Pilots who fly by video want a small, steady view that they can aim, from a camera that turns with their head while the aircraft shakes and banks. They need a three-axis camera gimbal that carries a 19 mm digital camera, steadies it and follows commands quickly. It flies in dry weather, gets knocked by hands when the aircraft is packed, and must not shake loose.

It is a middle-priced product: cost matters, but not ahead of a steady picture. We make small precision components. Tooling has to pay for itself within two years' sales, and our final assembly benches have screwdrivers but no soldering. The video lead wears, so it must be replaceable there too.

| Need | Target or limit |
|---|---|
| Volume | 20,000 a year |
| Size at rest, camera level | at most 55 wide × 55 long × 70 mm high |
| Mass without camera | at most 55 g |
| Camera | 19 mm wide, up to 24.5 mm long, lens up to Ø16, up to 20 g; four M1.4 screws on a 15 mm square in its back. Our kit camera is 24 mm long with a Ø14 lens |
| Travel, with any such camera | yaw ±160°, roll ±60°, pitch ±120° |
| Speed | 1500°/s on each axis, reached within 0.2 s |
| Steadiness in flight | ±0.01° |
| Hand push on the camera's seat | 10 N, any direction, no damage |
| Supply | 9 to 25.2 V; at most 18 W |
| Vehicle's plate | four M2 screws from below, at the corners of 40 × 7 mm, entering 4 to 7 mm |
| Vehicle's plugs | 1.0 mm pitch, from above: supply with four PWM inputs, serial link, and an outlet of 7 V, 0.3 A |
| Video lead | Ø1.4, from the camera's back to the vehicle; its rigid plug is 11 mm long and needs a 4.0 mm passage |

The designer's answer:

**What the numbers ask for**

Two demands pull against each other: a head that reaches 1500°/s in 0.2 s, and a picture that holds still to 0.01°. Small geared servos could give the speed, but 0.05 mm of play between teeth at 5 mm radius is 0.57°. So I drive all three joints directly, with outer-rotor motors and no reducer.

Yaw is the heaviest case. It turns about 55 g, including a 20 g camera, at a radius of gyration of some 14.5 mm: 11.5 kg·mm². Reaching 26.2 rad/s in 0.2 s then takes 11.5 × 131 = 1.5 mN·m. Roll turns less, but has only 60° to speed up in, so it can take up to 3.8; pitch needs only a few tenths. A winding of 14 Ω and 9.8 mN·m/A takes 0.48 A from 7 V, through driver and shunt, and gives 4.7 mN·m at stall, and 1.7 continuously within the heat limit given below. The current also stays under the 0.5 A of the smallest plugs.

**Where the axes go**

The order from the vehicle is yaw, roll, pitch. I could hold the camera from one side only, which saves a pod. But some 6 g of pitch motor, 15 mm off the roll axis, would load roll with 0.9 mN·m for good, over half of its continuous torque. A yoke with two pods also gives me a free side for the leads. The idle pod carries a bearing in a stainless steel holder, heavy on purpose: balance comes within about 1.2 mm of the roll axis, and 24 g × 1.2 mm leaves 0.3 mN·m.

A level roll axis would put the front of its motor housing 24.6 − 6.2 = 18.4 mm behind the yaw axis, well off a yaw drum of 10.8 mm radius, on a shelf. I tilt the roll axis up 22.5° toward the front. The column, square to it, then leans forward as it goes down and lands on the drum, its front face 9.7 mm behind the yaw axis. The controller has to untangle the tilted axes. The pitch axis stands 6.2 mm ahead of yaw, so that the roll motor behind offsets the camera in front.

Height follows from roll. At 60° the yoke's elbow comes down about 25 mm below the pitch axis, and the drum's top is 26 mm below it. That puts the pitch axis 49.5 mm above the feet, and the Ø21 pods end at 60.

The longest lens is the other tight spot. Looking down and back it runs into the yoke's drum, so drum and cover have a notch for a Ø16 lens on a 24.5 mm camera, down to 122°.

**Twenty wires and a video lead through the joints**

A slip ring for twenty wires and a coaxial lead is bigger than the motors, and no axis turns endlessly. The leads go through hollow shafts and twist. A motor plug with its wires folded along it needs 4.2 mm. A Ø6 shaft with a 5.0 bore and a 0.1 PTFE liner leaves 4.8; a Ø5 shaft with the same wall would leave 3.8. So yaw and roll share one motor with MR106ZZ bearings, 6 × 10 × 3. The leads fill a quarter of the lined bore: (2 × 1.3² + 0.7² + 1.4²) / 4.8². Yaw twists them over 55 mm or more, about 3° a millimetre. Foam pads keep the pull off plugs and solder. Hard stops about 4° past each range protect the leads.

At pitch the leads pass through a hollow steel stub in the idle bearing. The rigid video plug can't turn from the stub's bore into the cheek, so it goes past the stub and straight through a window, and the lead is laid in through a slit 1.6 wide. The window is 4.6 × 4.4 mm and reaches forward beside the camera's back edge. Behind the camera's seat alone it would be 2.45 mm wide and stop the plug, which the pod's rim keeps within 9.0 mm of the pitch axis. From there to the stub's flange, at 4.8, the plug has 4.2.

At yaw and roll the leads take the centre, where an encoder magnet would sit. So two Hall sensors 90 electrical degrees apart read the rotor magnet, and pitch is read the same way. Their signals repeat seven times a turn, so at power-on each axis creeps to a stop and counts from there.

**A hand on the camera**

The worst pose is a camera looking straight down, with its seat 6.65 mm above the pitch axis. 10 N there acts 44.7 mm above the lower yaw bearing, and the pair is 3.8 mm apart: 118 N on the upper one, against a static rating of 218 N. The shaft sees 10 × 40.9 = 409 N·mm, or 38 MPa in a 6/5 tube. I turn shaft and rotor disc from one piece of 7075 aluminium, which yields near 500 MPa, so no press fit carries the head. A wave washer preloads each pair of bearings with 4 N while the bond on their seats cures.

**Shells and how they come out of the tool**

Milled aluminium would carry heat away, but at twice the density and with long machining on 20,000 sets. I mould the shells in PA6-GF30, with walls about 1 mm and covers of 0.9 to 1.0. Base, rails and covers need plain two-plate tools. Yoke and cradle open along their own axis, with a slide from each side. The yaw arm is the awkward one: its slides draw along the leaning column, so the rotor's room and the upright holes are machined afterwards. Holder and stub are moulded from metal powder, and their bearing seats are ground. Shafts, stator tubes, retainers and the pitch rotor cup are turned.

Four silicone dampers, 40 × 36 mm apart, hang the base from two rails whose feet take the vehicle's screws. The main board lies flat in the base, with the three vehicle sockets showing through the deck. Motor stators and magnets, bearings, washers, connectors, liners and 38 screws are bought.

**Putting it together**

The large motors are built and run on the bench with their harnesses already soldered. One goes into the base, the arm onto it, the other into the arm. The leads are threaded down, the video lead first, the yoke goes on, and the cradle slides between the pods. The pitch stator enters from outside. The idle holder floats 0.2 mm, centres itself on the stub and is then tightened. The main board, bottom cover, dampers and rails come last. The video lead has a plug at each end; to change it, the head comes apart down to the yaw arm, so that the other leads can be drawn back. The pitch cup is bonded to the cradle, since only 1.7 mm of cheek lies between it and the camera, so those two are replaced together.

**Check against the brief**

- Size: met, 47 × 46 × 60 mm of 55 × 55 × 70, or 51 long with the longest camera. Mass: met, about 48 g of 55.
- Camera and travel: the largest lens clears to 122°. Met only if the 19 mm square body behind the lens is no deeper than 18 mm; its corners then sweep a radius of 14.8, and the yoke begins at 15.6. The brief sets no such depth, so deeper bodies miss the travel. A question to the buyer: is 18 mm enough, or must the yoke begin further back, which costs length?
- Speed and 0.2 s: met on paper, 1.5 of 4.7 mN·m at yaw. Roll has only 60° to speed up in, so 0.08 s, which takes under 11.5 × 327 = 3.8 mN·m. Both are to be tested.
- Steadiness of ±0.01°: to be tested, dampers included.
- 10 N push: bearings and shafts hold on paper. The plastic links and the dampers are to be tested: a level diagonal push puts 10 × 48.9 × √(1/72² + 1/80²) = 9.1 N on the worst damper, and one that also presses down about 10 N, while only 0.5 mm of silicone lies over the eye; its stress must be worked out, and the layer thickened to suit. A side push above 4 N also starts to compress the idle washer, and 10 N flattens it by 0.28 mm. Tolerances can use up the rest of the 0.3 running gap, which must grow.
- Supply: met by estimate. Three stalled motors, the outlet and the logic take about 12.7 W, near 15 of the 18 W at the input, or 0.85 A a pin at 9 V, each rated 1 A. For 25.2 V, the converter bears 60 and its capacitors 50.
- Vehicle's plate: met for thread-forming M2 screws, with holes at the corners of 40 × 7 mm, 7.6 deep for 7 of screw. The buyer must confirm that kind; machine screws need inserts.
- Vehicle's plugs: met, 1.0 mm pitch from above, with 8 pins for supply and PWM, 3 for serial and 2 for the outlet.
- Shaking loose: not shown. Locking patches, formed threads and the plugs' friction have to pass a vibration test.
- Video lead: a 4.0 mm plug clears the lined shafts when it is alone in them. Beside even one motor harness it needs 4.0 + 1.3 = 5.3 mm, so it goes in first, and for a change the others are drawn back and follow it. The way past the stub and through the cheek's window has 4.2. Fitting and changing it on the final bench is still not met: where the leads pass from the column into the back of the roll housing, their way runs from 27.0 to 30.8 mm behind the pitch axis, so it is only 3.8 deep. It also lies about 6 mm above the arm's web, so a plug 11 mm long has to enter aslant. A higher mouth has to be worked out there, together with the yaw cover's seat and the foam pad, which share the spot. The window from the yoke's channel into the idle pod stops the plug too: it runs from 9.65 to 13.42 mm behind the pitch axis, so it is also only 3.8 deep, and must open to at least 4.0. The model that follows has neither change, and can't be released without both.
- No soldering in final assembly: met on paper for all but the video lead, whose plug sticks in the column and at the idle pod's window; the threading is to be tried. It is all done beforehand, and the motor plugs, which go through the yaw shaft last, are flat: 3.1 × 1.45 mm, or 3.9 × 1.6 with eight 0.4 mm wires folded behind, four high and two deep. Against the wall of the 4.8 mm bore, that leaves 3.6 × 1.4 mm beside it, and the other three leads in a row take 1.3 + 0.7 + 1.4 = 3.4. Besides screwdrivers, that bench needs a low-strength compound for the pitch shaft and the idle bearing.
- Volume: the processes suit 20,000 a year. Tooling payback: not costed; the tools for thirteen moulded pieces must be priced against the margin on 40,000 sets.

Some weak spots remain, all of them open. The motor's rated 2.8 mN·m makes 0.286² × 14 = 1.1 W in a closed plastic pod, which I estimate warms the motor by 60 to 80 K in still air. The motor bears that, but not the hand that packs the aircraft. So the controller folds the current back from 55 °C and cuts it at 60 °C or after two seconds of stall; plastic at 60 °C can be held for some seconds without a burn. At 25 °C that leaves 2.8 × √(30/80) = 1.7 mN·m continuously, and at 40 °C 1.2, against the 0.3 that roll has to hold. Pitch may need up to 1.1, if a 20 g camera's centre lies at mid-length, 12.25 − 6.65 = 5.6 mm ahead of the axis. That balance has to be worked out with real cameras, and the cradle weighted if need be. How warm the covers get at that limit is still to be measured, and if they aren't safe to touch, both temperatures come down further. The joints go limp without power, and the 0.3 mm running gaps are open to dust: the buyer has yet to say whether they need a packing clip and dust lips.

design.py (build123d, millimetres) builds the pieces and their assembly, and ends with product, the parts list, where each made piece names the folder of its shop programs. Its other words: bodies: what moves as one, the first standing still; joins: how the copies of a body hold; joints: a tree, each at 0 in the pose drawn; cables: drawn only; order: each copy with the way it comes from, and how far; show: about six seconds of the product at work; stands: false if it is held, hung or bolted down; mounted: what a wall, door or bench holds; yearly: how many are made in a year; spec: the ratings, loads, sizes and flows of such a product; turn: leaves its place by turning; drives: what moves each axis; tools: tool points with their payload. Part 1 of 3:

FILE: design.py
"""Three-axis direct-drive gimbal for a 19 mm FPV camera. It looks along -y; the pitch motor is on +x."""
from functools import cache
from math import cos, hypot, radians, sin, tan
from types import SimpleNamespace

from build123d import *


# ---- Axes
TILT = 22.5  # the roll axis rises so much toward the front
PITCH_Y, PITCH_Z = -6.2, 49.5  # where the roll and pitch axes meet
YAW_RANGE, ROLL_RANGE, PITCH_RANGE = 160, 60, 120
OVERRUN = 4  # the hard stops stand about so far past each range

# ---- Mouldings
WALL = 1.0
COVER_T = 0.9
DRAFT = 0.6
SEAM = 0.12  # gap round a sunk cover
RUNNING_GAP = 0.3  # between links that move
PILOT_PLAY = 0.2  # on the diameter of a moulded pilot

# ---- Screws: M1.4 in the outer covers above the base, the large motors and the camera, M1.2 elsewhere
SCREW_D, SCREW_PITCH = 1.4, 0.3
CLEAR_D, PILOT_D, BOSS_D = 1.5, 1.15, 2.9
CSK_D, CSK_LAND = 2.7, 0.1
CSK_H = CSK_LAND + (CSK_D - SCREW_D) / 2
SMALL_D, SMALL_PITCH, SMALL_HEAD_D, SMALL_CLEAR_D, SMALL_PILOT_D = 1.2, 0.25, 2.0, 1.3, 1.0
SMALL_HEAD_H = CSK_LAND + (SMALL_HEAD_D - SMALL_D) / 2
FLUSH_CSK_D, SUNK_CSK_D = 2.2, 2.8
PAN_D, PAN_H = 2.5, 0.5

# ---- Motors: z from the back of a flange toward the rotor, leads toward -y
# Yaw and roll share the large one, a finished unit with a wide shaft for the leads. Pitch has the small one, which passes between the bosses of its pod.
LARGE = SimpleNamespace(
    flange_d=18.2, flange_t=1.8, hole_r=7.8, step_d=11.4, tube_d=10.8, tube_l=6.8, lip_d=8.8,
    bearing_bore=6.0, bearing_d=10.0, bearing_w=3.0, bearing_z=0.0, shaft_bore=5.0,  # MR106ZZ
    stator_d=15.2, stator_z=3.8, stack_l=2.2, ring_d=11.7, tooth_tip=0.3, coil_w=2.8, coil_rise=0.5, phase_r=6.7,
    magnet_d=17.0, magnet_z=3.6, magnet_l=2.6, board_d=18.0, hall_r=8.0, land_r=7.7, washer_t=0.12, washer_free=0.8)
SMALL = SimpleNamespace(
    flange_d=18.7, flange_t=1.0, hole_r=8.0, step_d=8.6, tube_d=8.0, tube_l=6.9, lip_d=6.2,
    bearing_bore=4.0, bearing_d=7.0, bearing_w=2.5, bearing_z=0.7, shaft_bore=3.0,  # MR74ZZ
    stator_d=13.2, stator_z=4.1, stack_l=2.4, ring_d=9.2, tooth_tip=0.4, coil_w=2.3, coil_rise=0.55, phase_r=5.5,
    magnet_d=15.4, magnet_z=4.0, magnet_l=2.8, board_d=17.4, hall_r=6.6, land_r=7.2, washer_t=0.1, washer_free=0.6)
COVER_SCREW_R, COVER_ANGLES, FLANGE_ANGLES = 8.1, (0, 180), (90, 225, 315)
LEAD_NOTCH_W, LEAD_NOTCH_Y, LEAD_NOTCH_R = 7.6, -5.9, 1.6
BEARING_RING, RETAINER_L, RETAINER_WALL = 0.45, 0.7, 0.8
WASHER_W, WASHER_H = 0.6, 0.4  # wave washers, as fitted
SLOTS, POLES, TOOTH_W, SLOT_MOUTH, AIR_GAP = 12, 14, 0.9, 0.8, 0.2
PHASE_ANGLES, PHASE_WIRE_D, PHASE_PAD_D = (240, 270, 300), 0.3, 1.0
PHASE_OHMS = 14  # wound so that the stall current stays under the plugs' 0.5 A
ROTOR_BACK_Z, MOTOR_L, WEB_T = 8.8, 9.4, 1.2  # WEB_T: of a link, where a motor is screwed to it
WINDOW_D, WINDOW_ARC, WINDOW_ANGLES = 3.0, 56, (30, 150, 270)
DISC_Z, DISC_HUB_D, DISC_WINDOW_R, DISC_HOLE_R, DISC_SCREW_ANGLES = 7.0, 7.2, 5.9, 6.5, (90, 210, 330)  # the disc on a hollow shaft
RING_D, RING_SEAT_D, RING_TOP_Z = 17.8, 16.6, 8.0  # the steel ring round the large magnet
CUP_D, CUP_STEP_D, CUP_FLOOR_Z, CUP_CHAMFER, CUP_WINDOW_R = 16.4, 14.6, 7.4, 1.2, 5.2
CUP_HUB_D = 6.4
EDGE_BREAK, BOND = 0.15, 0.02  # BOND: play on the diameter of a bonded seat
SLEEVE_WALL, SLEEVE_FLARE, SLEEVE_SLIT = 0.1, 0.3, 0.2  # PTFE liners for the cables
BOARD_T, BOARD_PLAY, LAND_RIM = 0.8, 0.2, 0.7
HALL_ANGLES = (45, 135)  # 90 degrees on 14 poles puts the two sensors in quadrature
HARNESS_PINS = ["U", "V", "W", "GND", "TEMP", "+3V3", "SIN", "COS"]  # from pin 1 on, alike on the main board's socket, the plug and the Hall board's lands
SEAT_D, LEDGE_D, SEAT_L = SMALL.flange_d + PILOT_PLAY, 18.0, 3.7
SEAT_BOSS_R, SEAT_BOSS_W, SEAT_BOSS_CORNER, BOSS_PLAY = 6.85, 3.0, 1.4, 0.15
UNIT_SEAT_D, UNIT_OPENING_D, UNIT_KEY_H = LARGE.flange_d + PILOT_PLAY, 12.4, 1.5

# ---- Base
BASE_R, NOSE_Y, BASE_REAR, BASE_CORNER = 16.2, -2.8, 22.6, 5.5
BASE_Z, DECK_Z = 4.8, 12.6
CROWN_W, CROWN_H, CROWN_BLEND, SHOULDER_R = 3.6, 0.9, 8, 2.2
COLLAR_D, COLLAR_BORE, COLLAR_Z = 24.1, 22.2, 15.1
ROOT_BLEND = 0.5  # where ears, rims and collar rise from the body
DAMPER_X, DAMPER_Y, RAIL_Y = 20, 18, 2.5
EAR_D, EAR_T, EAR_BLEND, EAR_L = 7.0, 2.5, 2.5, 9
EAR_HOLE_D, EAR_POCKET_D, EAR_POCKET_H = 3.0, 5.3, 1.3
FRONT_EAR_ANGLE, REAR_EAR_ANGLE = 142, 195  # of the ears on +x, from the damper toward the body
PAD_Z, PAD_RIM = 12.9, 1.0
SH_DEPTH, SH_H, SH_PITCH, SH_ENDS, SOCKET_PLAY = 2.9, 4.25, 1.0, 3.0, 0.2  # JST SH, top entry
SOCKETS = {"Control": (8, 6.0, 18.5, 180), "Outlet": (2, -4.1, 18.5, 180), "Serial": (3, -12.9, 11.9, 90)}  # pins, x, y, turn
YAW_MOTOR_Z = 10.0
BOARD_Z, BOARD_INSET, BOARD_HOLE_D = 7.8, 1.2, 7.0
BASE_SCREWS = [(sx * x, y) for x, y in ((9.2, -10.5), (7.8, 13.2)) for sx in (-1, 1)]
BASE_BOSS_D, BOARD_SCREW_HOLE_D = 3.2, 1.7
POST_TOP_D = 2.6  # the bottom cover's posts bear on the board clear of its parts and tracks
BOTTOM_CHAMFER, LIP_T, LIP_H = 0.7, 0.9, 1.0
OUTLET_X, OUTLET_W, OUTLET_H = 4.2, 2.0, 2.0  # way out for the video lead
VIDEO_D, GROMMET_D, GROMMET_L, GROMMET_SLIT = 1.4, 2.2, 2.5, 0.1  # the outlet squeezes the grommet's wall by a quarter
SUR_DEPTH, SUR_H, SUR_PITCH, SUR_ENDS, PLUG_L, PLUG_GRIP = 2.7, 1.75, 0.8, 3.0, 1.2, 0.04  # JST SUR, side entry
HARNESS_SOCKETS = {"Yaw": (8, 0, 14.1, 0, 1), "Roll": (8, -12.4, 0.5, 90, -1), "Pitch": (8, 12.4, 0.5, -90, -1), "Sensor": (4, 0, -15.0, 180, -1)}  # pins, x, y, turn, side

# ---- Rails and dampers
RAIL_W, RAIL_TIP_W, RAIL_HALF_L, RAIL_MID = 4.8, 4.2, 16.2, 6.3
RAIL_TOP, RAIL_BELLY, RAIL_TIP_Z = 12.9, 8.8, 11.3
BELLY_Y, KNEE_Y = 7.2, 12.6
RAIL_WALL = 0.8
SPINE_Z, SPINE_Y, CROSS_RIB_Y = 14.2, 10.5, 4.7
FOOT_W, FOOT_L, FOOT_R, FOOT_Y = 4.6, 12.2, 1.7, -1.0
GUSSET_Z, GUSSET_L = 6.3, 3.2
MOUNT_D, MOUNT_MOUTH, MOUNT_PILOT_D = 2.0, 0.5, 1.7  # for the vehicle's M2 thread-forming screws, 4 to 7 deep
MOUNT_PITCH, MOUNT_DEPTH = 7.0, 7.6
TONGUE_W, TONGUE_H, TONGUE_Z = 1.6, 1.3, 11.5
BARB_W, BARB_T, BARB_POINT, RAIL_TIP_R = 4.4, 0.9, 0.15, 0.4
BELLOWS_D, WAIST_D, BELLOWS_H = 4.7, 3.3, 1.8
EYE_BLOCK, EYE_TOP = 3.4, 6.0
TAIL_ROOT, TAIL_NECK, TAIL_CAP = (2.9, 2.7), (1.9, 2.0), (2.2, 2.6)
TAIL_H, CAP_H, CAP_FLARE, TAIL_SLOT_W, TAIL_SLOT_H = 11.1, 0.7, 0.4, 1.1, 3.0
BUTTON_D, BUTTON_H = 5.0, 1.2

# ---- Yaw arm; d runs back along the roll axis from the pitch axis, u is square to it and upward
DRUM_D, DRUM_Z, DRUM_TOP, DRUM_EDGE = 21.6, 14.2, 23.5, 1.0
COLUMN_W, COLUMN_Z, COLUMN_BLEND, HEEL_R, COLUMN_EDGE = 13.0, 17.7, 2.5, 1.5, 0.4
HOUSING_D, HOUSING_BACK, ROLL_MOTOR_D = 22.0, 31.9, 28.3
HOUSING_FRONT = ROLL_MOTOR_D - SEAT_L
COVER_D, TAIL_W, TAIL_L, TAIL_BLEND = 18.9, 10.6, 13.3, 1.5
YAW_COVER_U, YAW_SCREW_X = -11.5, 5.6
CHANNEL_W, CHANNEL_U, TOP_ROOM_D = 9.4, -21.8, 22.2
COVER_BEVEL, COVER_PAD = 18, 0.3
LEAD_WAY_W, LEAD_WAY_Z = 7.0, 1.3
LUG_W, LUG_H, ROLL_LUG_T = 2.4, 1.3, 0.7
ROTOR_ROOM_D = RING_D + 2 * RUNNING_GAP

# ---- Yoke
POD_D, POD_X, POD_INNER_X, POD_EDGE = 21.0, 21.3, 16.4, 1.3
PITCH_MOTOR_X = POD_INNER_X + SEAT_L
YOKE_H, YOKE_EDGE = 12.8, 0.7
ELBOW_D, YOKE_FRONT, YOKE_BACK = 14.2, 15.6, 20.4
INNER_ELBOW_D = 10.8
YOKE_DRUM_CHAMFER, YOKE_DRUM_WALL = 0.8, 0.8
LENS_WINDOW_R, LENS_WINDOW_ARC = 6.1, 84
SILL_Z = 2.1  # over which the cables leave a pod
YOKE_COVER_D, YOKE_SCREW_R, YOKE_SCREW_ANGLES, YOKE_LIP_H, YOKE_KNEE_R = 18.0, 7.2, (30, 150), 1.2, 2

# ---- Cradle
CAMERA_W, CAMERA_SEAT_Y = 19.2, 6.65
CAMERA_L, LENS_D = 24.5, 16  # the largest camera; the kit's is 19 x 19 x 24, with a lens of 14
CHEEK_X, CHEEK_CHAMFER = POD_INNER_X - RUNNING_GAP, 1.45
BACK_H, BACK_TOP_Y, BACK_Y, BACK_FLAT_H = 19.3, 8.4, 11.8, 13.6
WEB_Y, SHOULDER_X, SHOULDER_TOP_R, SHOULDER_SLOPE, SHOULDER_BLEND, BACK_EDGE = 3.0, (9.8, 15.0), 13.7, 32, 3, 1.2
RUN_OUT_Y = 2.0  # from the axis to its run-out, the cheeks' chamfer is straight, so that it draws
PLATE_W, PLATE_H, PLATE_SINK = 18.2, 17.4, 0.65
CORNER_PAD, CORNER_PAD_R = 5.7, 1.6
RIM_NOTCH_W = 6.0
PLATE_SCREW_Z = 7.2
CAMERA_HOLES, CAMERA_HEAD_Y = 15.0, 8.0  # four M1.4 screws into the camera's back
CABLE_HOLE_D = 4.2
STUB_SCREWS = [(-3.7, -6.9), (-3.7, 6.9)]  # y, z
LEAD_FLOOR_X, LEAD_BEVEL, LEAD_WINDOW_H, LEAD_WINDOW_Y = 10.45, 0.5, 4.4, (4.5, 9.1)  # the leads' way from the cheek's hole to the camera's back
IMU_W, IMU_H, IMU_SCREWS, IMU_BOSS_Y = 15.6, 8.8, [(-6.2, 2.8), (6.2, -2.8)], 13.7
IMU_SOCKET = (0.4, -0.9)  # x, z
IMU_FLOOR_Y = BACK_Y - COVER_T
FOAM_W, FOAM_L, FOAM_T, COLUMN_FOAM_T = 3, 5, 2.5, 4  # pads that hold the leads; covers and leads squeeze them by a quarter to a third
CRADLE_FOAM_X, YOKE_FOAM_X, COLUMN_FOAM_U = -5.2, 9.4, -11.2
IDLE_FLOOR_X, STUB_X, STUB_T, STUB_EYE_T, IDLE_X = 10.7, 12.4, 0.7, 1.0, 13.5
STUB_BORE, STUB_HUB_D, SPIGOT_D, SPIGOT_H = 4.6, 9.6, 7.6, 0.6
STUB_MOUTH_Z, STUB_L = 0.2, CHEEK_X - STUB_X
STUB_SLIT_W = 1.6  # passes the video lead sideways
HOLDER_D, HOLDER_RIM_D, HOLDER_WAY_W, HOLDER_WAY_H, HOLDER_FLOAT, HOLDER_SPOT = 11.6, 18.3, 6.0, 2.4, 0.2, 0.3
FIN_ANGLE, FIN_T, FIN_L, STOP_RIB_R = 135, 1.2, 5.9, 7.4

# ---- Places
ON_FLOOR = (Align.CENTER, Align.CENTER, Align.MIN)
HANGING = (Align.CENTER, Align.CENTER, Align.MAX)
OVER = Rotation(180, 0, 0)
CRADLE = Location((0, PITCH_Y, PITCH_Z))
HEAD = Location((0, PITCH_Y, PITCH_Z), (-TILT, 0, 0))  # x across, y = d, z = u
YAW_MOTOR = Location((0, 0, YAW_MOTOR_Z), (0, 0, 180))
ROLL_SEAT = Plane((0, ROLL_MOTOR_D, 0), (1, 0, 0), (0, -1, 0)).location
PITCH_SEAT = Plane((PITCH_MOTOR_X, 0, 0), (0, 0, -1), (-1, 0, 0)).location
IDLE_SEAT = Plane((-PITCH_MOTOR_X, 0, 0), (0, 0, 1), (1, 0, 0)).location
EAR_TOP = BASE_Z + EAR_T
YAW_WEB_Z = YAW_MOTOR_Z + ROTOR_BACK_Z
ROLL_WEB_D = ROLL_MOTOR_D - ROTOR_BACK_Z
PLATE_Y = CAMERA_SEAT_Y + PLATE_SINK
HOLDER_L = PITCH_MOTOR_X - IDLE_X
HOLDER_SHOULDER = HOLDER_L - LARGE.bearing_w - WASHER_H
SLOPE = tan(radians(DRAFT))
DAMPERS = [(sx * DAMPER_X, RAIL_Y + sy * DAMPER_Y) for sx in (-1, 1) for sy in (-1, 1)]


def polar(radius, angles):
    return [(radius * cos(radians(a)), radius * sin(radians(a))) for a in angles]


def side_view(d, u):
    """y and z of a point of the head."""
    point = (HEAD * Location((0, d, u))).position
    return point.Y, point.Z


def leaning_y(d, z):
    """y at height z on the leaning plane that lies d behind the pitch axis."""
    return PITCH_Y + (d - (PITCH_Z - z) * sin(radians(TILT))) / cos(radians(TILT))


def across(d):
    """The plane square to the roll axis at d, in the head's frame, with x and u on it; it faces forward."""
    return Plane.XZ.offset(-d)


def leaning(d):
    """The same plane, as it lies in the product."""
    return Plane(HEAD * across(d).location)


def outline(plane, *corners):
    """A closed sketch through corners; a third number rounds that corner."""
    with BuildSketch(plane) as sketch:
        Polygon(*[c[:2] for c in corners], align=None)
        for corner in corners:
            if len(corner) == 3:
                fillet(sketch.vertices().sort_by_distance((*corner[:2], 0))[0], corner[2])
    return sketch.sketch


def drafted(sketch, amount, angle=DRAFT):
    """A sketch extruded with draft: it narrows along the way, or widens if the angle is negative."""
    solids = []
    for face in sketch.faces():
        way = face.normal_at() * amount
        with BuildPart() as prism:
            extrude(face, amount=abs(amount), dir=way)
            draft([f for f in prism.faces() if abs(f.normal_at().dot(way)) < 0.001], Plane(face.center(), z_dir=way), angle)
        solids += prism.solids()
    return solids


def mirrored(half):
    """Corners of a symmetric outline, from those on +x."""
    return [*half, *[(-c[0], *c[1:]) for c in reversed(half)]]


def keyhole(plane, grow, length=TAIL_L):
    """Outline of the covers: a disc with a tail toward -y."""
    with BuildSketch(plane) as sketch:
        Circle(COVER_D / 2 + grow)
        Rectangle(TAIL_W + 2 * grow, length + grow, align=(Align.CENTER, Align.MAX))
        fillet(sketch.vertices().filter_by_position(Axis.Y, -COVER_D / 2, -1), TAIL_BLEND - grow)
        fillet(sketch.vertices().group_by(Axis.Y)[0], 0.4 + grow)
    return sketch.sketch


@cache
def countersink(depth):
    """Room for a flush M1.4 screw whose head lies at z = 0."""
    cone = (CSK_D - CLEAR_D) / 2
    with BuildPart() as room:
        revolve(outline(Plane.XZ, (0, 0.1), (CSK_D / 2 + 0.04, 0.1), (CSK_D / 2 + 0.04, 0.04 - CSK_LAND), (CLEAR_D / 2, -CSK_LAND - cone), (CLEAR_D / 2, -depth), (0, -depth)), Axis.Z)
    return room.part


def seat_bosses(grow, angles=COVER_ANGLES + FLANGE_ANGLES):
    """The bosses of a motor seat: three carry the flange, two pass through its notches, key it and carry a cover."""
    with BuildSketch() as sketch:
        for angle in angles:
            with Locations(Rotation(0, 0, angle) * Location((SEAT_BOSS_R - grow, 0))):
                RectangleRounded(5, SEAT_BOSS_W + 2 * grow, SEAT_BOSS_CORNER + grow, align=(Align.MIN, Align.CENTER))
    return sketch.sketch


def flange_screws(motor, seat=Location()):
    """Places of the screws that hold a flange from behind."""
    return [seat * Location(spot) * OVER for spot in polar(motor.hole_r, FLANGE_ANGLES)]


def cover_screws(seat=Location()):
    """Places of the screws of a joint's cover."""
    return [seat * Location(spot) * OVER for spot in polar(COVER_SCREW_R, COVER_ANGLES)]


@cache
def rear_room(back, front_z):
    """Room between a keyhole cover, whose outside lies so far behind a flange, and front_z: with the cover's recess and bosses, and the leads' way under its tail"""
    with BuildPart() as room:
        with BuildSketch(Plane.XY.offset(front_z), mode=Mode.PRIVATE) as shape:
            Circle(SEAT_D / 2)
        add(drafted(shape.sketch, -front_z - back, -DRAFT))
        add(drafted(Pos(Z=front_z) * seat_bosses(0, COVER_ANGLES), COVER_T - front_z - back), mode=Mode.SUBTRACT)
        extrude(keyhole(Plane.XY.offset(-back), SEAM), amount=COVER_T)
        with Locations([(x, y, -back) for x, y in polar(COVER_SCREW_R, COVER_ANGLES)]):
            Cylinder(PILOT_D / 2, back + SEAT_L + 0.2, align=ON_FLOOR)
        with BuildSketch(Plane.XY.offset(-back), mode=Mode.PRIVATE) as shape:
            with Locations((0, -UNIT_OPENING_D / 4)):
                Rectangle(LEAD_WAY_W, TAIL_L + SEAM - UNIT_OPENING_D / 4, align=(Align.CENTER, Align.MAX))
        add(drafted(shape.sketch, back + LEAD_WAY_Z))
    return room.part


@cache
def pod_seat():
    """Room for the pitch stator or the idle holder, which go in from outside"""
    with BuildPart() as room:
        add(rear_room(POD_X - PITCH_MOTOR_X, SMALL.flange_t))
        with BuildSketch(Plane.XY.offset(SMALL.flange_t)):
            Circle(LEDGE_D / 2)
            add(seat_bosses(0), mode=Mode.SUBTRACT)
            with Locations(polar(SMALL.hole_r, FLANGE_ANGLES)):
                Circle(SMALL_PILOT_D / 2)
        extrude(amount=SEAT_L - SMALL.flange_t + 0.2)
    return room.part


@cache
def unit_seat(depth):
    """Room for a large motor, which goes in from the front: a floor takes its three screws from behind, and two bosses key its flange"""
    with BuildPart() as room:
        with BuildSketch(mode=Mode.PRIVATE) as shape:
            Circle(UNIT_SEAT_D / 2)
        add(drafted(shape.sketch, depth, -DRAFT))
        extrude(seat_bosses(0, COVER_ANGLES), amount=UNIT_KEY_H, mode=Mode.SUBTRACT)
        Cylinder(UNIT_OPENING_D / 2, WEB_T, align=HANGING)
        with Locations(flange_screws(LARGE, Pos(Z=-WEB_T))):
            add(countersink(WEB_T))
    return room.part


# ================================================================ Base
def base_plan(z, inset):
    with BuildSketch(Plane.XY.offset(z)) as sketch:
        with Locations((0, NOSE_Y)):
            Circle(BASE_R - inset)
            Rectangle(2 * (BASE_R - inset), BASE_REAR - inset - NOSE_Y, align=(Align.CENTER, Align.MIN))
        fillet(sketch.vertices().group_by(Axis.Y)[-1], BASE_CORNER - inset)
    return sketch.sketch


@cache
def base_dome(inset):
    """The crowned body of the base; with an inset, the room inside it."""
    with BuildPart() as dome:
        add(drafted(base_plan(BASE_Z, inset), DECK_Z - inset - BASE_Z))
        deck = dome.faces().sort_by(Axis.Z)[-1]
        chamfer(deck.edges(), CROWN_W - inset, CROWN_H * (1 - inset / CROWN_W), reference=deck)
        level = [e for e in dome.edges() if e.bounding_box().size.Z < 0.01]
        fillet(ShapeList(level).group_by(Axis.Z)[1], SHOULDER_R - inset)
        fillet(dome.faces().sort_by(Axis.Z)[-1].edges(), CROWN_BLEND - inset)
    return dome.part


def socket_windows(plane, grow):
    with BuildSketch(plane) as sketch:
        for pins, x, y, turn in SOCKETS.values():
            with Locations((x, y)):
                Rectangle((pins - 1) * SH_PITCH + SH_ENDS + 2 * grow, SH_DEPTH + 2 * grow, rotation=turn)
    return sketch.sketch


def make_base():
    board_top = BOARD_Z + BOARD_T
    with BuildPart() as base:
        # Four ears for the dampers
        with BuildSketch(Plane.XY.offset(BASE_Z)) as plan:
            add(base_plan(0, 0.15))
            for x, y in DAMPERS:
                angle = FRONT_EAR_ANGLE if y < 0 else REAR_EAR_ANGLE
                with Locations(Location((x, y, 0), (0, 0, angle if x > 0 else 180 - angle))):
                    SlotCenterPoint((EAR_L / 2, 0), (0, 0), EAR_D)
            roots = [v for v in plan.vertices() if len([e for e in plan.edges() if e.distance_to(v) < 1e-4]) == 2 and not smooth_at(plan.edges(), v)]
            fillet(roots, EAR_BLEND)
        extrude(amount=EAR_T)
        fillet(base.edges().group_by(Axis.Z)[-1], 0.4)
        add(base_dome(0))
        fillet(base.edges(Select.NEW).filter_by_position(Axis.Z, BASE_Z + 0.1, DECK_Z), ROOT_BLEND)
        # Collar round the yaw drum
        with Locations((0, 0, BOARD_Z)):
            Cylinder(COLLAR_D / 2, COLLAR_Z - BOARD_Z, align=ON_FLOOR)
        fillet(base.edges(Select.NEW), ROOT_BLEND)
        with Locations((0, 0, COLLAR_Z)):
            Cylinder(COLLAR_BORE / 2, COLLAR_Z - DECK_Z, align=HANGING, mode=Mode.SUBTRACT)
        fillet(base.edges().group_by(Axis.Z)[-1], EDGE_BREAK)
        # Raised rims round the sockets
        with BuildSketch(Plane.XY.offset(board_top), mode=Mode.PRIVATE) as rims:
            add(socket_windows(Plane.XY, SOCKET_PLAY + PAD_RIM))
            with Locations((0, SOCKETS["Control"][2])):
                Rectangle(SH_DEPTH, SH_DEPTH + 2 * (SOCKET_PLAY + PAD_RIM))
            fillet(rims.vertices(), 0.9)
        add([pad.fillet(0.3, pad.edges().group_by(Axis.Z)[-1]) for pad in drafted(rims.sketch, PAD_Z - board_top)])
        fillet(base.edges(Select.NEW), ROOT_BLEND)
        add(base_dome(WALL), mode=Mode.SUBTRACT)
        extrude(socket_windows(Plane.XY.offset(board_top), SOCKET_PLAY), amount=PAD_Z, mode=Mode.SUBTRACT)
        # The well that carries the yaw motor
        well_z, well_r = YAW_MOTOR_Z - WEB_T, UNIT_SEAT_D / 2 + WALL
        with Locations((0, 0, well_z)):
            Cylinder(well_r, DECK_Z - WALL / 2 - well_z, align=ON_FLOOR)
        with Locations(YAW_MOTOR):
            add(unit_seat(SEAT_L), mode=Mode.SUBTRACT)
        with Locations((0, 0, well_z)):  # way for the yaw leads
            Box(LEAD_WAY_W, well_r + 0.5, DECK_Z - WALL - well_z, align=(Align.CENTER, Align.MIN, Align.MIN), mode=Mode.SUBTRACT)
        with Locations((0, -COLLAR_BORE / 2 + 0.5, DECK_Z)):  # yaw stop
            Box(LUG_W, 1.6, LUG_H, align=ON_FLOOR)
        # Bosses for the board and the bottom cover
        with Locations([(x, y, board_top) for x, y in BASE_SCREWS]):
            Cone(BASE_BOSS_D / 2, BASE_BOSS_D / 2 + 0.05, DECK_Z - board_top - WALL / 2, align=ON_FLOOR)
            Cylinder(SMALL_PILOT_D / 2, DECK_Z - board_top - WALL, align=ON_FLOOR, mode=Mode.SUBTRACT)
        with Locations([(x, y, BASE_Z) for x, y in DAMPERS]):
            Cylinder(EAR_HOLE_D / 2, EAR_T, align=ON_FLOOR, mode=Mode.SUBTRACT)
            Cylinder(EAR_POCKET_D / 2, EAR_POCKET_H, align=ON_FLOOR, mode=Mode.SUBTRACT)
        with Locations((OUTLET_X, BASE_REAR, BASE_Z)):
            Box(OUTLET_W, 3 * WALL, OUTLET_H, align=ON_FLOOR, mode=Mode.SUBTRACT)
    return base.part


def smooth_at(edges, vertex):
    """Whether the two edges that meet at a vertex are tangent there."""
    a, b = [e.tangent_at(Vector(vertex)) for e in edges if e.distance_to(vertex) < 1e-4]
    return abs(a.dot(b)) > 0.999


def make_bottom_cover():
    with BuildPart() as cover:
        extrude(base_plan(BASE_Z - WALL, 0.1), amount=WALL)
        chamfer(cover.edges().group_by(Axis.Z)[0], BOTTOM_CHAMFER)
        # Lip that locates it in the shell, and posts that clamp the board
        extrude(base_plan(BASE_Z, WALL + 0.1), amount=LIP_H)
        chamfer(cover.edges().group_by(Axis.Z)[-1], 0.3)
        extrude(base_plan(BASE_Z, WALL + 0.1 + LIP_T), amount=LIP_H, mode=Mode.SUBTRACT)
        with Locations((OUTLET_X, BASE_REAR - WALL, BASE_Z)):
            Box(2 * OUTLET_W, 3 * WALL, LIP_H, align=ON_FLOOR, mode=Mode.SUBTRACT)
        with Locations([(x, y, BASE_Z) for x, y in BASE_SCREWS]):
            Cone(BASE_BOSS_D / 2 + 0.15, POST_TOP_D / 2, BOARD_Z - BASE_Z, align=ON_FLOOR)
        with Locations([Location((x, y, BASE_Z - WALL), (180, 0, 0)) for x, y in BASE_SCREWS]):
            CounterSinkHole(SMALL_CLEAR_D / 2, SUNK_CSK_D / 2, counter_sink_angle=90)
    return cover.part


def make_grommet():
    """Slit, so that it goes on the lead from the side."""
    with BuildPart() as grommet:
        Cylinder(GROMMET_D / 2, GROMMET_L)
        Hole(VIDEO_D / 2)
        Box(GROMMET_D, GROMMET_SLIT, GROMMET_L, align=(Align.MIN, Align.CENTER, Align.CENTER), mode=Mode.SUBTRACT)
    return grommet.part


def rail_plan(inset):
    corner = [RAIL_TIP_R - inset] if inset < RAIL_TIP_R else []
    half = [(RAIL_TIP_W / 2 - inset, inset - RAIL_HALF_L, *corner), (RAIL_W / 2 - inset, -RAIL_MID), (RAIL_W / 2 - inset, RAIL_MID), (RAIL_TIP_W / 2 - inset, RAIL_HALF_L - inset, *corner)]
    return outline(Plane.XY.offset(RAIL_TOP), *mirrored(half))


def rail_side(lift):
    return outline(Plane.YZ, *mirrored([(BELLY_Y, RAIL_BELLY + lift), (KNEE_Y, RAIL_TIP_Z - 0.1 + lift), (RAIL_HALF_L + 1, RAIL_TIP_Z + lift), (RAIL_HALF_L + 1, SPINE_Z)]))


def make_rail():
    """Its origin lies on the floor, midway between the dampers."""
    with BuildPart() as pockets:
        add(drafted(rail_plan(RAIL_WALL), RAIL_BELLY - RAIL_TOP))
        extrude(rail_side(RAIL_WALL + 0.1), amount=RAIL_W, both=True, mode=Mode.INTERSECT)
        with BuildSketch(Plane.XY.offset(RAIL_TOP), mode=Mode.PRIVATE) as shape:
            Rectangle(RAIL_WALL, 2 * RAIL_HALF_L)
            with Locations((0, -CROSS_RIB_Y), (0, CROSS_RIB_Y)):
                Rectangle(RAIL_W + 1, RAIL_WALL)
        add(drafted(shape.sketch, RAIL_BELLY - RAIL_TOP, -DRAFT), mode=Mode.SUBTRACT)
    with BuildPart() as rail:
        # Beam with its arched spine
        add(drafted(rail_plan(0), RAIL_BELLY - RAIL_TOP))
        extrude(rail_side(0), amount=RAIL_W, both=True, mode=Mode.INTERSECT)
        extrude(outline(Plane.YZ, *mirrored([(RAIL_HALF_L - RAIL_WALL, RAIL_TOP), (SPINE_Y, SPINE_Z, 8)])), amount=RAIL_WALL / 2, both=True)
        # Foot and its front gusset
        with BuildSketch(Plane.XY.offset(RAIL_BELLY), mode=Mode.PRIVATE) as shape:
            with Locations((0, FOOT_Y)):
                RectangleRounded(FOOT_W, FOOT_L, FOOT_R)
        add(drafted(shape.sketch, -RAIL_BELLY))
        toe = FOOT_Y - FOOT_L / 2 + 0.3
        extrude(outline(Plane.YZ, (toe, GUSSET_Z), (toe, RAIL_BELLY + 1.5), (toe - GUSSET_L, RAIL_BELLY + 1.5)), amount=RAIL_WALL / 2, both=True)
        add(pockets.part, mode=Mode.SUBTRACT)
        # Tongues that pass through the dampers' eyes, with an arrow head
        neck = DAMPER_Y + EYE_BLOCK / 2
        for turn in (0, 180):
            half = [(TONGUE_W / 2, RAIL_HALF_L - 0.3), (TONGUE_W / 2, neck), (BARB_W / 2, neck), (BARB_W / 2, neck + BARB_POINT), (BARB_W / 2 - BARB_T + BARB_POINT, neck + BARB_T)]
            extrude(outline(Plane.XY.rotated((0, 0, turn)).offset(TONGUE_Z), *mirrored(half)), amount=TONGUE_H)
        # Pilot holes for the vehicle's screws, each with a mouth that centres the screw, and a core between them
        holes = [(0, FOOT_Y + side * MOUNT_PITCH / 2) for side in (-1, 1)]
        with BuildSketch(mode=Mode.PRIVATE) as shape:
            with Locations((0, FOOT_Y)):
                RectangleRounded(FOOT_W - 2.2, MOUNT_PITCH - MOUNT_D - 2, 0.5)
            with Locations(holes):
                Circle(MOUNT_PILOT_D / 2)
        add(drafted(shape.sketch, MOUNT_DEPTH), mode=Mode.SUBTRACT)
        with Locations(holes):
            Cylinder(MOUNT_D / 2, MOUNT_MOUTH, align=ON_FLOOR, mode=Mode.SUBTRACT)
    return rail.part


def make_damper():
    """Its origin lies on the top of the ear."""
    neck_z = EAR_POCKET_H - EAR_T
    with BuildPart() as damper:
        # Solid button under the ear, neck and two bellows
        with BuildSketch(Plane.XZ):
            with BuildLine():
                Polyline((WAIST_D / 2, 2 * BELLOWS_H), (0, 2 * BELLOWS_H), (0, neck_z - BUTTON_H), (BUTTON_D / 2 - 0.5, neck_z - BUTTON_H), (BUTTON_D / 2, neck_z - BUTTON_H / 2),
                         (BUTTON_D / 2, neck_z), (EAR_HOLE_D / 2, neck_z), (EAR_HOLE_D / 2, 0), (WAIST_D / 2 + 0.2, 0))
                ThreePointArc((WAIST_D / 2 + 0.2, 0), (BELLOWS_D / 2, BELLOWS_H / 2), (WAIST_D / 2, BELLOWS_H))
                ThreePointArc((WAIST_D / 2, BELLOWS_H), (BELLOWS_D / 2, 1.5 * BELLOWS_H), (WAIST_D / 2, 2 * BELLOWS_H))
            make_face()
        revolve(axis=Axis.Z)
        with BuildSketch(Plane.XY.offset(2 * BELLOWS_H)):
            RectangleRounded(EYE_BLOCK, EYE_BLOCK, 0.8)
        extrude(amount=EYE_TOP - 2 * BELLOWS_H)
        # Pull tail with its cap
        with BuildSketch(Plane.XY.offset(EYE_TOP)):
            RectangleRounded(*TAIL_ROOT, 0.5)
        with BuildSketch(Plane.XY.offset(TAIL_H - CAP_H - CAP_FLARE)):
            RectangleRounded(*TAIL_NECK, 0.4)
        for z in (TAIL_H - CAP_H, TAIL_H):
            with BuildSketch(Plane.XY.offset(z)):
                RectangleRounded(*TAIL_CAP, 0.5)
        loft(ruled=True)
        fillet(damper.edges().group_by(Axis.Z)[-1], 0.2)
        slot_top = EYE_TOP + TAIL_SLOT_H
        extrude(outline(Plane.XZ, *mirrored([(TAIL_SLOT_W / 2, EYE_TOP), (TAIL_SLOT_W / 4, slot_top, 0.2)])), amount=EYE_BLOCK, both=True, mode=Mode.SUBTRACT)
        with Locations((0, 0, TONGUE_Z - EAR_TOP)):
            Box(TONGUE_W, 2 * EYE_BLOCK, TONGUE_H, align=ON_FLOOR, mode=Mode.SUBTRACT)
    return damper.part


# ================================================================ Yaw arm
def yaw_cover_body(grow, proud):
    """The cover that runs from the drum's top up the column; grown and proud, its recess. The disc's edge is bevelled underneath, so that it swings down once the tail is tucked in."""
    outer, inner, top = HOUSING_FRONT - proud, HOUSING_FRONT + COVER_T, YAW_COVER_U + grow
    high, low = DRUM_TOP + proud, DRUM_TOP - COVER_T
    with BuildPart() as plan:
        add(drafted(keyhole(Plane.XY.rotated((0, 0, 180)).offset(DRUM_TOP), grow, DRUM_D), -WALL - COVER_T, COVER_BEVEL))
        extrude(keyhole(Plane.XY.rotated((0, 0, 180)).offset(DRUM_TOP), grow, DRUM_D), amount=DRUM_D)
    with BuildPart() as body:
        extrude(outline(Plane.YZ, (-DRUM_D, high), (leaning_y(outer, high), high, COLUMN_BLEND - proud), side_view(outer, top), side_view(inner, top),
                        (leaning_y(inner, low), low, COLUMN_BLEND + COVER_T), (-DRUM_D, low)), amount=DRUM_D, both=True)
        add(plan.part, mode=Mode.INTERSECT)
    return body.part


def leaning_bore(radius, mouth_z, depth):
    """A round pocket in the drum whose steel draws along the column: one side is upright, the other leans."""
    shift = depth * tan(radians(TILT + 2 * DRAFT)) / 2
    with BuildPart() as room:
        with BuildSketch(Plane.XY.offset(mouth_z)):
            Circle(radius)
        with BuildSketch(Plane.XY.offset(mouth_z + depth)):
            with Locations((0, shift)):
                Ellipse(radius - 0.4, radius - abs(shift))
        loft()
    return room.part


def top_room_back():
    """The wall at which the room over the web ends."""
    return Plane(leaning(TOP_ROOM_D).location * Location((0, CHANNEL_U)) * Rotation(-2 * DRAFT, 0, 0))


def yaw_top_room():
    """Room for the cables' slack over the web"""
    with BuildPart() as room:
        add(leaning_bore(COVER_D / 2 - 0.7, DRUM_TOP - COVER_T, YAW_WEB_Z + WEB_T + COVER_T - DRUM_TOP))
        split(bisect_by=top_room_back())
    return room.part


def column_channel():
    """The cables' way from the drum up the column"""
    top = -TAIL_L - WALL
    with BuildPart() as room:
        with BuildSketch(leaning(TOP_ROOM_D - 1), mode=Mode.PRIVATE) as shape:
            with Locations((0, top)):
                Rectangle(CHANNEL_W, top - CHANNEL_U, align=(Align.CENTER, Align.MAX))
            with Locations((0, top + WALL + 0.3)):
                Rectangle(LEAD_WAY_W - 0.2, top - CHANNEL_U + 5, align=(Align.CENTER, Align.MAX))
        add(drafted(shape.sketch, TOP_ROOM_D - 1 - HOUSING_BACK + WALL + SEAM))
        split(bisect_by=Plane.XY.offset(YAW_WEB_Z + WEB_T))
    return room.part


def yaw_arm_moulding():
    """The arm as it leaves the mould, before the rotor's room and the holes along the yaw axis are machined."""
    root_y, web_top, rear = DRUM_D / 4, YAW_WEB_Z + WEB_T, HOUSING_BACK - SEAM
    with BuildPart() as column:
        extrude(outline(Plane.YZ, (root_y, COLUMN_Z), (leaning_y(rear, COLUMN_Z), COLUMN_Z, HEEL_R), side_view(rear, 0), side_view(HOUSING_FRONT, 0),
                        (leaning_y(HOUSING_FRONT, DRUM_TOP), DRUM_TOP, COLUMN_BLEND), (root_y, DRUM_TOP)), amount=COLUMN_W, both=True)
        with BuildSketch(leaning(HOUSING_FRONT - 5), mode=Mode.PRIVATE) as shape:
            Rectangle(COLUMN_W + 10 * SLOPE, 2 * PITCH_Z)
        add(drafted(shape.sketch, -15), mode=Mode.INTERSECT)
        faces = column.faces().filter_by(GeomType.PLANE).sort_by(Axis((0, 0, 0), leaning(0).z_dir))
        front = faces.filter_by(lambda f: f.normal_at().dot(leaning(0).z_dir) > 0.999)[0]
        fillet([e for face in (faces[0], front) for e in face.edges().filter_by(lambda e: e.bounding_box().size.X < 1)], COLUMN_EDGE)
    with BuildPart() as housing:
        taper = (HOUSING_BACK - HOUSING_FRONT) * SLOPE
        revolve(outline(Plane.XY, (0, HOUSING_FRONT), (HOUSING_D / 2, HOUSING_FRONT), (HOUSING_D / 2 - taper, HOUSING_BACK, POD_EDGE), (0, HOUSING_BACK)), Axis.Y)
    with BuildPart() as arm:
        revolve(outline(Plane.XZ, (0, DRUM_Z), (DRUM_D / 2, DRUM_Z), (DRUM_D / 2, DRUM_TOP, DRUM_EDGE), (0, DRUM_TOP)), Axis.Z)
        add(column.part)
        with Locations(HEAD):
            add(housing.part)
        # Room for the yaw rotor under the web
        add(leaning_bore(DRUM_D / 2 - COVER_T, DRUM_Z, YAW_WEB_Z - DRUM_Z), mode=Mode.SUBTRACT)
        add(yaw_cover_body(SEAM, 0.2), mode=Mode.SUBTRACT)
        add(yaw_top_room(), mode=Mode.SUBTRACT)
        add(column_channel(), mode=Mode.SUBTRACT)
        with Locations(HEAD * ROLL_SEAT):
            add(unit_seat(SEAT_L + 0.2), mode=Mode.SUBTRACT)
            add(rear_room(HOUSING_BACK - ROLL_MOTOR_D, -WEB_T), mode=Mode.SUBTRACT)
        # Bosses for the cover, which lean with the column
        boss_top = DRUM_TOP - COVER_T - COVER_PAD
        spread = (boss_top - web_top) * tan(radians(TILT + 2 * DRAFT)) / 2
        for side in (-1, 1):
            with BuildSketch(Plane.XY.offset(web_top)):
                with Locations((side * YAW_SCREW_X, -spread)):
                    Ellipse(BOSS_D / 2 + 0.1, BOSS_D / 2 + spread)
            with BuildSketch(Plane.XY.offset(boss_top)):
                with Locations((side * YAW_SCREW_X, 0)):
                    Circle(BOSS_D / 2)
            loft()
        # Stops: a tooth under the drum's rim, a lug on the housing's face
        with BuildSketch(Plane.XY.offset(DRUM_Z)):
            Circle(DRUM_D / 2)
            Circle(DRUM_D / 2 - COVER_T, mode=Mode.SUBTRACT)
            Rectangle(1.3 * LUG_W, DRUM_D, align=(Align.CENTER, Align.MIN), mode=Mode.INTERSECT)
        extrude(amount=-LUG_H)
        with BuildSketch(leaning(HOUSING_FRONT)):
            Circle(UNIT_SEAT_D / 2 + SEAT_L * SLOPE + ROLL_LUG_T)
            Circle(UNIT_SEAT_D / 2 + SEAT_L * SLOPE, mode=Mode.SUBTRACT)
            Rectangle(LUG_W, HOUSING_D, align=(Align.CENTER, Align.MIN), mode=Mode.INTERSECT)
        extrude(amount=LUG_H)
    return arm.part


def make_yaw_arm():
    with BuildPart() as arm:
        add(yaw_arm_moulding())
        with Locations((0, 0, YAW_WEB_Z)):
            Cylinder(ROTOR_ROOM_D / 2, YAW_WEB_Z - DRUM_Z, align=HANGING, mode=Mode.SUBTRACT)
        with Locations(YAW_MOTOR):
            add(rotor_holes(), mode=Mode.SUBTRACT)
        with Locations([(side * YAW_SCREW_X, 0, YAW_WEB_Z) for side in (-1, 1)]):
            Cylinder(PILOT_D / 2, DRUM_TOP - YAW_WEB_Z, align=ON_FLOOR, mode=Mode.SUBTRACT)
    return arm.part


@cache
def rotor_holes():
    """Holes in a link's web for a hollow shaft's hub and screws, in the motor's frame"""
    with BuildPart() as holes:
        with BuildSketch(Plane.XY.offset(ROTOR_BACK_Z)):
            Circle((DISC_HUB_D + PILOT_PLAY) / 2)
            with Locations(polar(DISC_HOLE_R, DISC_SCREW_ANGLES)):
                Circle((SCREW_D + PILOT_PLAY) / 2)
        extrude(amount=WEB_T)
    return holes.part


def make_yaw_cover():
    screws = [(sx * YAW_SCREW_X, 0, DRUM_TOP) for sx in (-1, 1)]
    with BuildPart() as cover:
        add(yaw_cover_body(0, 0))
        with Locations(screws):
            Cylinder(BOSS_D / 2 + 0.3, COVER_T + COVER_PAD, align=HANGING)
            add(countersink(2), mode=Mode.SUBTRACT)
    return cover.part


def make_joint_cover():
    """The cover of each pod and of the roll housing; its outside lies at z = 0."""
    with BuildPart() as cover:
        extrude(keyhole(Plane.XY, 0), amount=COVER_T)
        with Locations(cover_screws()):
            add(countersink(2), mode=Mode.SUBTRACT)
    return cover.part


# ================================================================ Yoke, in the head's frame
def yoke_inside(shift=0.0):
    """Corners on +x of the yoke's face toward the cradle; shifted, of a face that lies so much deeper."""
    slant = YOKE_FRONT + INNER_ELBOW_D + shift * 2 ** 0.5
    return [(YOKE_FRONT, slant - YOKE_FRONT), (slant - YOKE_FRONT - shift, YOKE_FRONT + shift)]


def cradle_room(height):
    """The room between the pods, whose faces have draft."""
    front = -POD_D
    with BuildPart() as room:
        extrude(outline(Plane.XY, *mirrored([(POD_INNER_X + (INNER_ELBOW_D - front) * SLOPE, front), (POD_INNER_X, INNER_ELBOW_D), *yoke_inside()])), amount=height / 2, both=True)
    return room.part


def yoke_cover_body(grow, proud):
    with BuildPart() as body:
        wing, knee = yoke_inside(COVER_T)
        extrude(outline(Plane.XY, *mirrored(yoke_inside(-proud)), *mirrored([wing, (*knee, YOKE_KNEE_R)])[::-1]), amount=HOUSING_D, both=True)
        with BuildSketch(across(0)):
            Circle(YOKE_COVER_D / 2 + grow)
            Rectangle(2 * (YOKE_FRONT - SEAM + grow), TAIL_W + 2 * grow)
        extrude(amount=-YOKE_BACK, mode=Mode.INTERSECT)
    return body.part


def yoke_channel():
    """The cables' way from the roll shaft to both pods"""
    floor, edge = ROLL_WEB_D - WEB_T, POD_INNER_X - 0.05
    slant = POD_X + ELBOW_D - 1.3 * 2 ** 0.5
    with BuildPart() as room:
        with BuildSketch(across(INNER_ELBOW_D - 1), mode=Mode.PRIVATE) as shape:
            Circle(YOKE_COVER_D / 2 - 0.3)
            Rectangle(2 * edge, CHANNEL_W)
        add(drafted(shape.sketch, INNER_ELBOW_D - 1 - floor))
        extrude(outline(Plane.XY, *mirrored([(slant, 0), (slant - floor, floor)])), amount=HOUSING_D, both=True, mode=Mode.INTERSECT)
    return room.part

def lens_room(grow=0.0):
    """What the largest camera's lens sweeps as it looks down and back; the kit's stays inside it up to the hard stop"""
    radius, lean = LENS_D / 2 + RUNNING_GAP + grow, radians(180 - TILT - PITCH_RANGE - OVERRUN / 2)
    with BuildPart() as room:
        with BuildSketch(Plane((0, 0, 0), (1, 0, 0), (0, cos(lean), -sin(lean)))):
            SlotCenterPoint((0, CAMERA_L), (0, 0), 2 * radius)
        extrude(amount=2 * CAMERA_L)
    return room.part


def lens_notch():
    with BuildPart() as room:
        Sphere(hypot(CAMERA_L - CAMERA_SEAT_Y, LENS_D / 2) + RUNNING_GAP)
        add(lens_room(), mode=Mode.INTERSECT)
    return room.part


def make_yoke():
    rim = HOUSING_FRONT - RUNNING_GAP
    with BuildPart() as pod:
        revolve(outline(Plane.XY, (POD_INNER_X, 0), (POD_INNER_X, POD_D / 2), (POD_X, POD_D / 2, POD_EDGE), (POD_X, 0)), Axis.X)
    with BuildPart() as bar:
        extrude(outline(Plane.XY, *mirrored([(POD_X, 0), (POD_X, ELBOW_D, 1), (POD_X + ELBOW_D - YOKE_BACK, YOKE_BACK, 2)])), amount=YOKE_H, both=True)
        with BuildSketch(across(0), mode=Mode.PRIVATE) as shape:
            Rectangle(3 * POD_X, YOKE_H + 2 * ELBOW_D * SLOPE)
        add(drafted(shape.sketch, -YOKE_BACK), mode=Mode.INTERSECT)
        fillet([e for f in (bar.faces().sort_by(Axis.Z)[0], bar.faces().sort_by(Axis.Z)[-1]) for e in f.edges() if e.center().Y > 1], YOKE_EDGE)
    with BuildPart() as yoke:
        add(bar.part)
        add(pod.part)
        add(pod.part, rotation=(0, 180, 0))
        add(cradle_room(2 * POD_D), mode=Mode.SUBTRACT)
        # Drum round the roll rotor
        radius = HOUSING_D / 2
        revolve(outline(Plane.XY, (0, YOKE_FRONT), (radius - YOKE_DRUM_CHAMFER, YOKE_FRONT), (radius + (rim - YOKE_FRONT) * SLOPE, YOKE_FRONT + YOKE_DRUM_CHAMFER), (radius, rim), (0, rim)), Axis.Y)
        with BuildSketch(across(rim), mode=Mode.PRIVATE) as shape:
            Circle(radius - YOKE_DRUM_WALL)
            for side in (-1, 1):  # ribs that stop the roll
                with Locations(Rotation(0, 0, side * (ROLL_RANGE + OVERRUN + 11)) * Location((0, ROTOR_ROOM_D / 2))):
                    Rectangle(WALL + 0.2, 2 * WALL, align=(Align.CENTER, Align.MIN), mode=Mode.SUBTRACT)
        add(drafted(shape.sketch, rim - ROLL_WEB_D), mode=Mode.SUBTRACT)
        add(yoke_cover_body(SEAM, 0.2), mode=Mode.SUBTRACT)
        add(yoke_channel(), mode=Mode.SUBTRACT)
        with Locations(ROLL_SEAT):
            add(rotor_holes(), mode=Mode.SUBTRACT)
        # Notch for the lens, and a window where it would leave only a skin of the web
        add(lens_notch(), mode=Mode.SUBTRACT)
        with BuildSketch(across(ROLL_WEB_D)):
            Polygon((0, 0), *polar(2 * LENS_WINDOW_R, (270 - LENS_WINDOW_ARC / 2, 270 + LENS_WINDOW_ARC / 2)), align=None)
            Circle(LENS_WINDOW_R, mode=Mode.INTERSECT)
        extrude(amount=WEB_T, mode=Mode.SUBTRACT)
        # Bosses for the channel's cover
        with BuildSketch(across(YOKE_FRONT + COVER_T)):
            with Locations(polar(YOKE_SCREW_R, YOKE_SCREW_ANGLES)):
                Circle(BOSS_D / 2 + 0.3)
        extrude(amount=YOKE_FRONT + COVER_T + WEB_T - ROLL_WEB_D)
        with BuildSketch(across(YOKE_FRONT)):
            with Locations(polar(YOKE_SCREW_R, YOKE_SCREW_ANGLES)):
                Circle(SMALL_PILOT_D / 2)
        extrude(amount=YOKE_FRONT - ROLL_WEB_D, mode=Mode.SUBTRACT)
        with Locations(PITCH_SEAT, IDLE_SEAT):
            add(pod_seat(), mode=Mode.SUBTRACT)
            add(elbow_window(), mode=Mode.SUBTRACT)
    return yoke.part


def elbow_window():
    """Opening from a pod's tail into the yoke's channel, in the motor's frame"""
    start = LEAD_WAY_Z - 0.5
    with BuildPart() as room:
        with Locations((0, -SEAT_D / 2 - 0.2, start)):
            Box(LEAD_WAY_W - 1, TAIL_L + SEAM - SEAT_D / 2 - 0.2, SEAT_L + 0.3 - start, align=(Align.CENTER, Align.MAX, Align.MIN))
        with Locations((0, -SEAT_D / 2, start)):
            Box(LEAD_WAY_W - 1, 3, SILL_Z - start, align=ON_FLOOR)
    return room.part


def make_yoke_cover():
    with BuildPart() as cover:
        # Lip that keeps the cables out of the lens's notch
        with BuildSketch(across(YOKE_FRONT + COVER_T)):
            Circle(YOKE_COVER_D / 2 - 2 * RUNNING_GAP)
        extrude(amount=-YOKE_LIP_H)
        add(lens_room(COVER_T), mode=Mode.INTERSECT)
        add(yoke_cover_body(0, 0))
        add(lens_room(), mode=Mode.SUBTRACT)
        with Locations([across(YOKE_FRONT).location * Location(spot) for spot in polar(YOKE_SCREW_R, YOKE_SCREW_ANGLES)]):
            CounterSinkHole(SMALL_CLEAR_D / 2, FLUSH_CSK_D / 2, counter_sink_angle=90)
    return cover.part


# ================================================================ Cradle, about the pitch centre
def camera_room():
    """The room between the cheeks, whose faces have draft, with the run-out of their chamfers."""
    half, top = CAMERA_W / 2, POD_D / 2 - CHEEK_CHAMFER
    with BuildPart() as room:
        extrude(outline(Plane.XY, *mirrored([(half, CAMERA_SEAT_Y), (half + (CAMERA_SEAT_Y + POD_D) * SLOPE, -POD_D)])), amount=POD_D, both=True)
        notch = [(half - 0.5, top - 0.5), (half + 3, top + 3)]
        revolve(outline(Plane.XZ, *mirrored(notch)), Axis.X, 180)
        for side in (-1, 1):
            corners = mirrored([(x, side * z) for x, z in notch])
            extrude(outline(Plane.XZ, *corners), amount=RUN_OUT_Y, dir=(0, 1, 0))
            extrude(outline(across(RUN_OUT_Y), *corners), amount=2 * CHEEK_CHAMFER, dir=(0, WEB_Y - RUN_OUT_Y, side * CHEEK_CHAMFER))
    return room.part


def plate_outline(y, grow):
    with BuildSketch(across(y)) as sketch:
        Rectangle(PLATE_W + 2 * grow, PLATE_H + 2 * grow)
        with GridLocations(2 * (CORNER_PAD + grow) + PLATE_W, 2 * (CORNER_PAD + grow) + PLATE_H, 2, 2):
            RectangleRounded(PLATE_W, PLATE_H, CORNER_PAD_R - grow, mode=Mode.SUBTRACT)
        fillet([v for v in sketch.vertices() if abs(v.X) > PLATE_W / 2 - 0.1 or abs(v.Y) > PLATE_H / 2 - 0.1], 0.7 + grow)
    return sketch.sketch


def cheek_room(floor_x, side):
    """The hollow of a cheek, open toward its pod."""
    mouth = POD_D / 2 - WALL
    bottom = mouth - (CHEEK_X - floor_x) * SLOPE
    with BuildPart() as room:
        revolve(outline(Plane.XY, *[(side * x, r) for x, r in ((CHEEK_X, 0), (CHEEK_X, mouth), (floor_x + 0.8, bottom), (floor_x, bottom - 0.8), (floor_x, 0))]), Axis.X)
    return room.part


def lead_passage():
    """A groove inside the idle cheek, clear of the camera's side, and a window round the camera's back edge, which the plugs pass straight from the pod.
    The window opens before the plate for the video lead, and behind it for the sensor lead"""
    with BuildPart() as room:
        front, back = LEAD_WINDOW_Y
        extrude(outline(Plane.XY, (-STUB_X, 0), (-LEAD_FLOOR_X, 0), (-LEAD_FLOOR_X, front - LEAD_BEVEL), (LEAD_BEVEL - LEAD_FLOOR_X, front),
                        (-IMU_W / 2, front), (-IMU_W / 2, back), (-STUB_X, back)), amount=LEAD_WINDOW_H / 2, both=True)
    return room.part
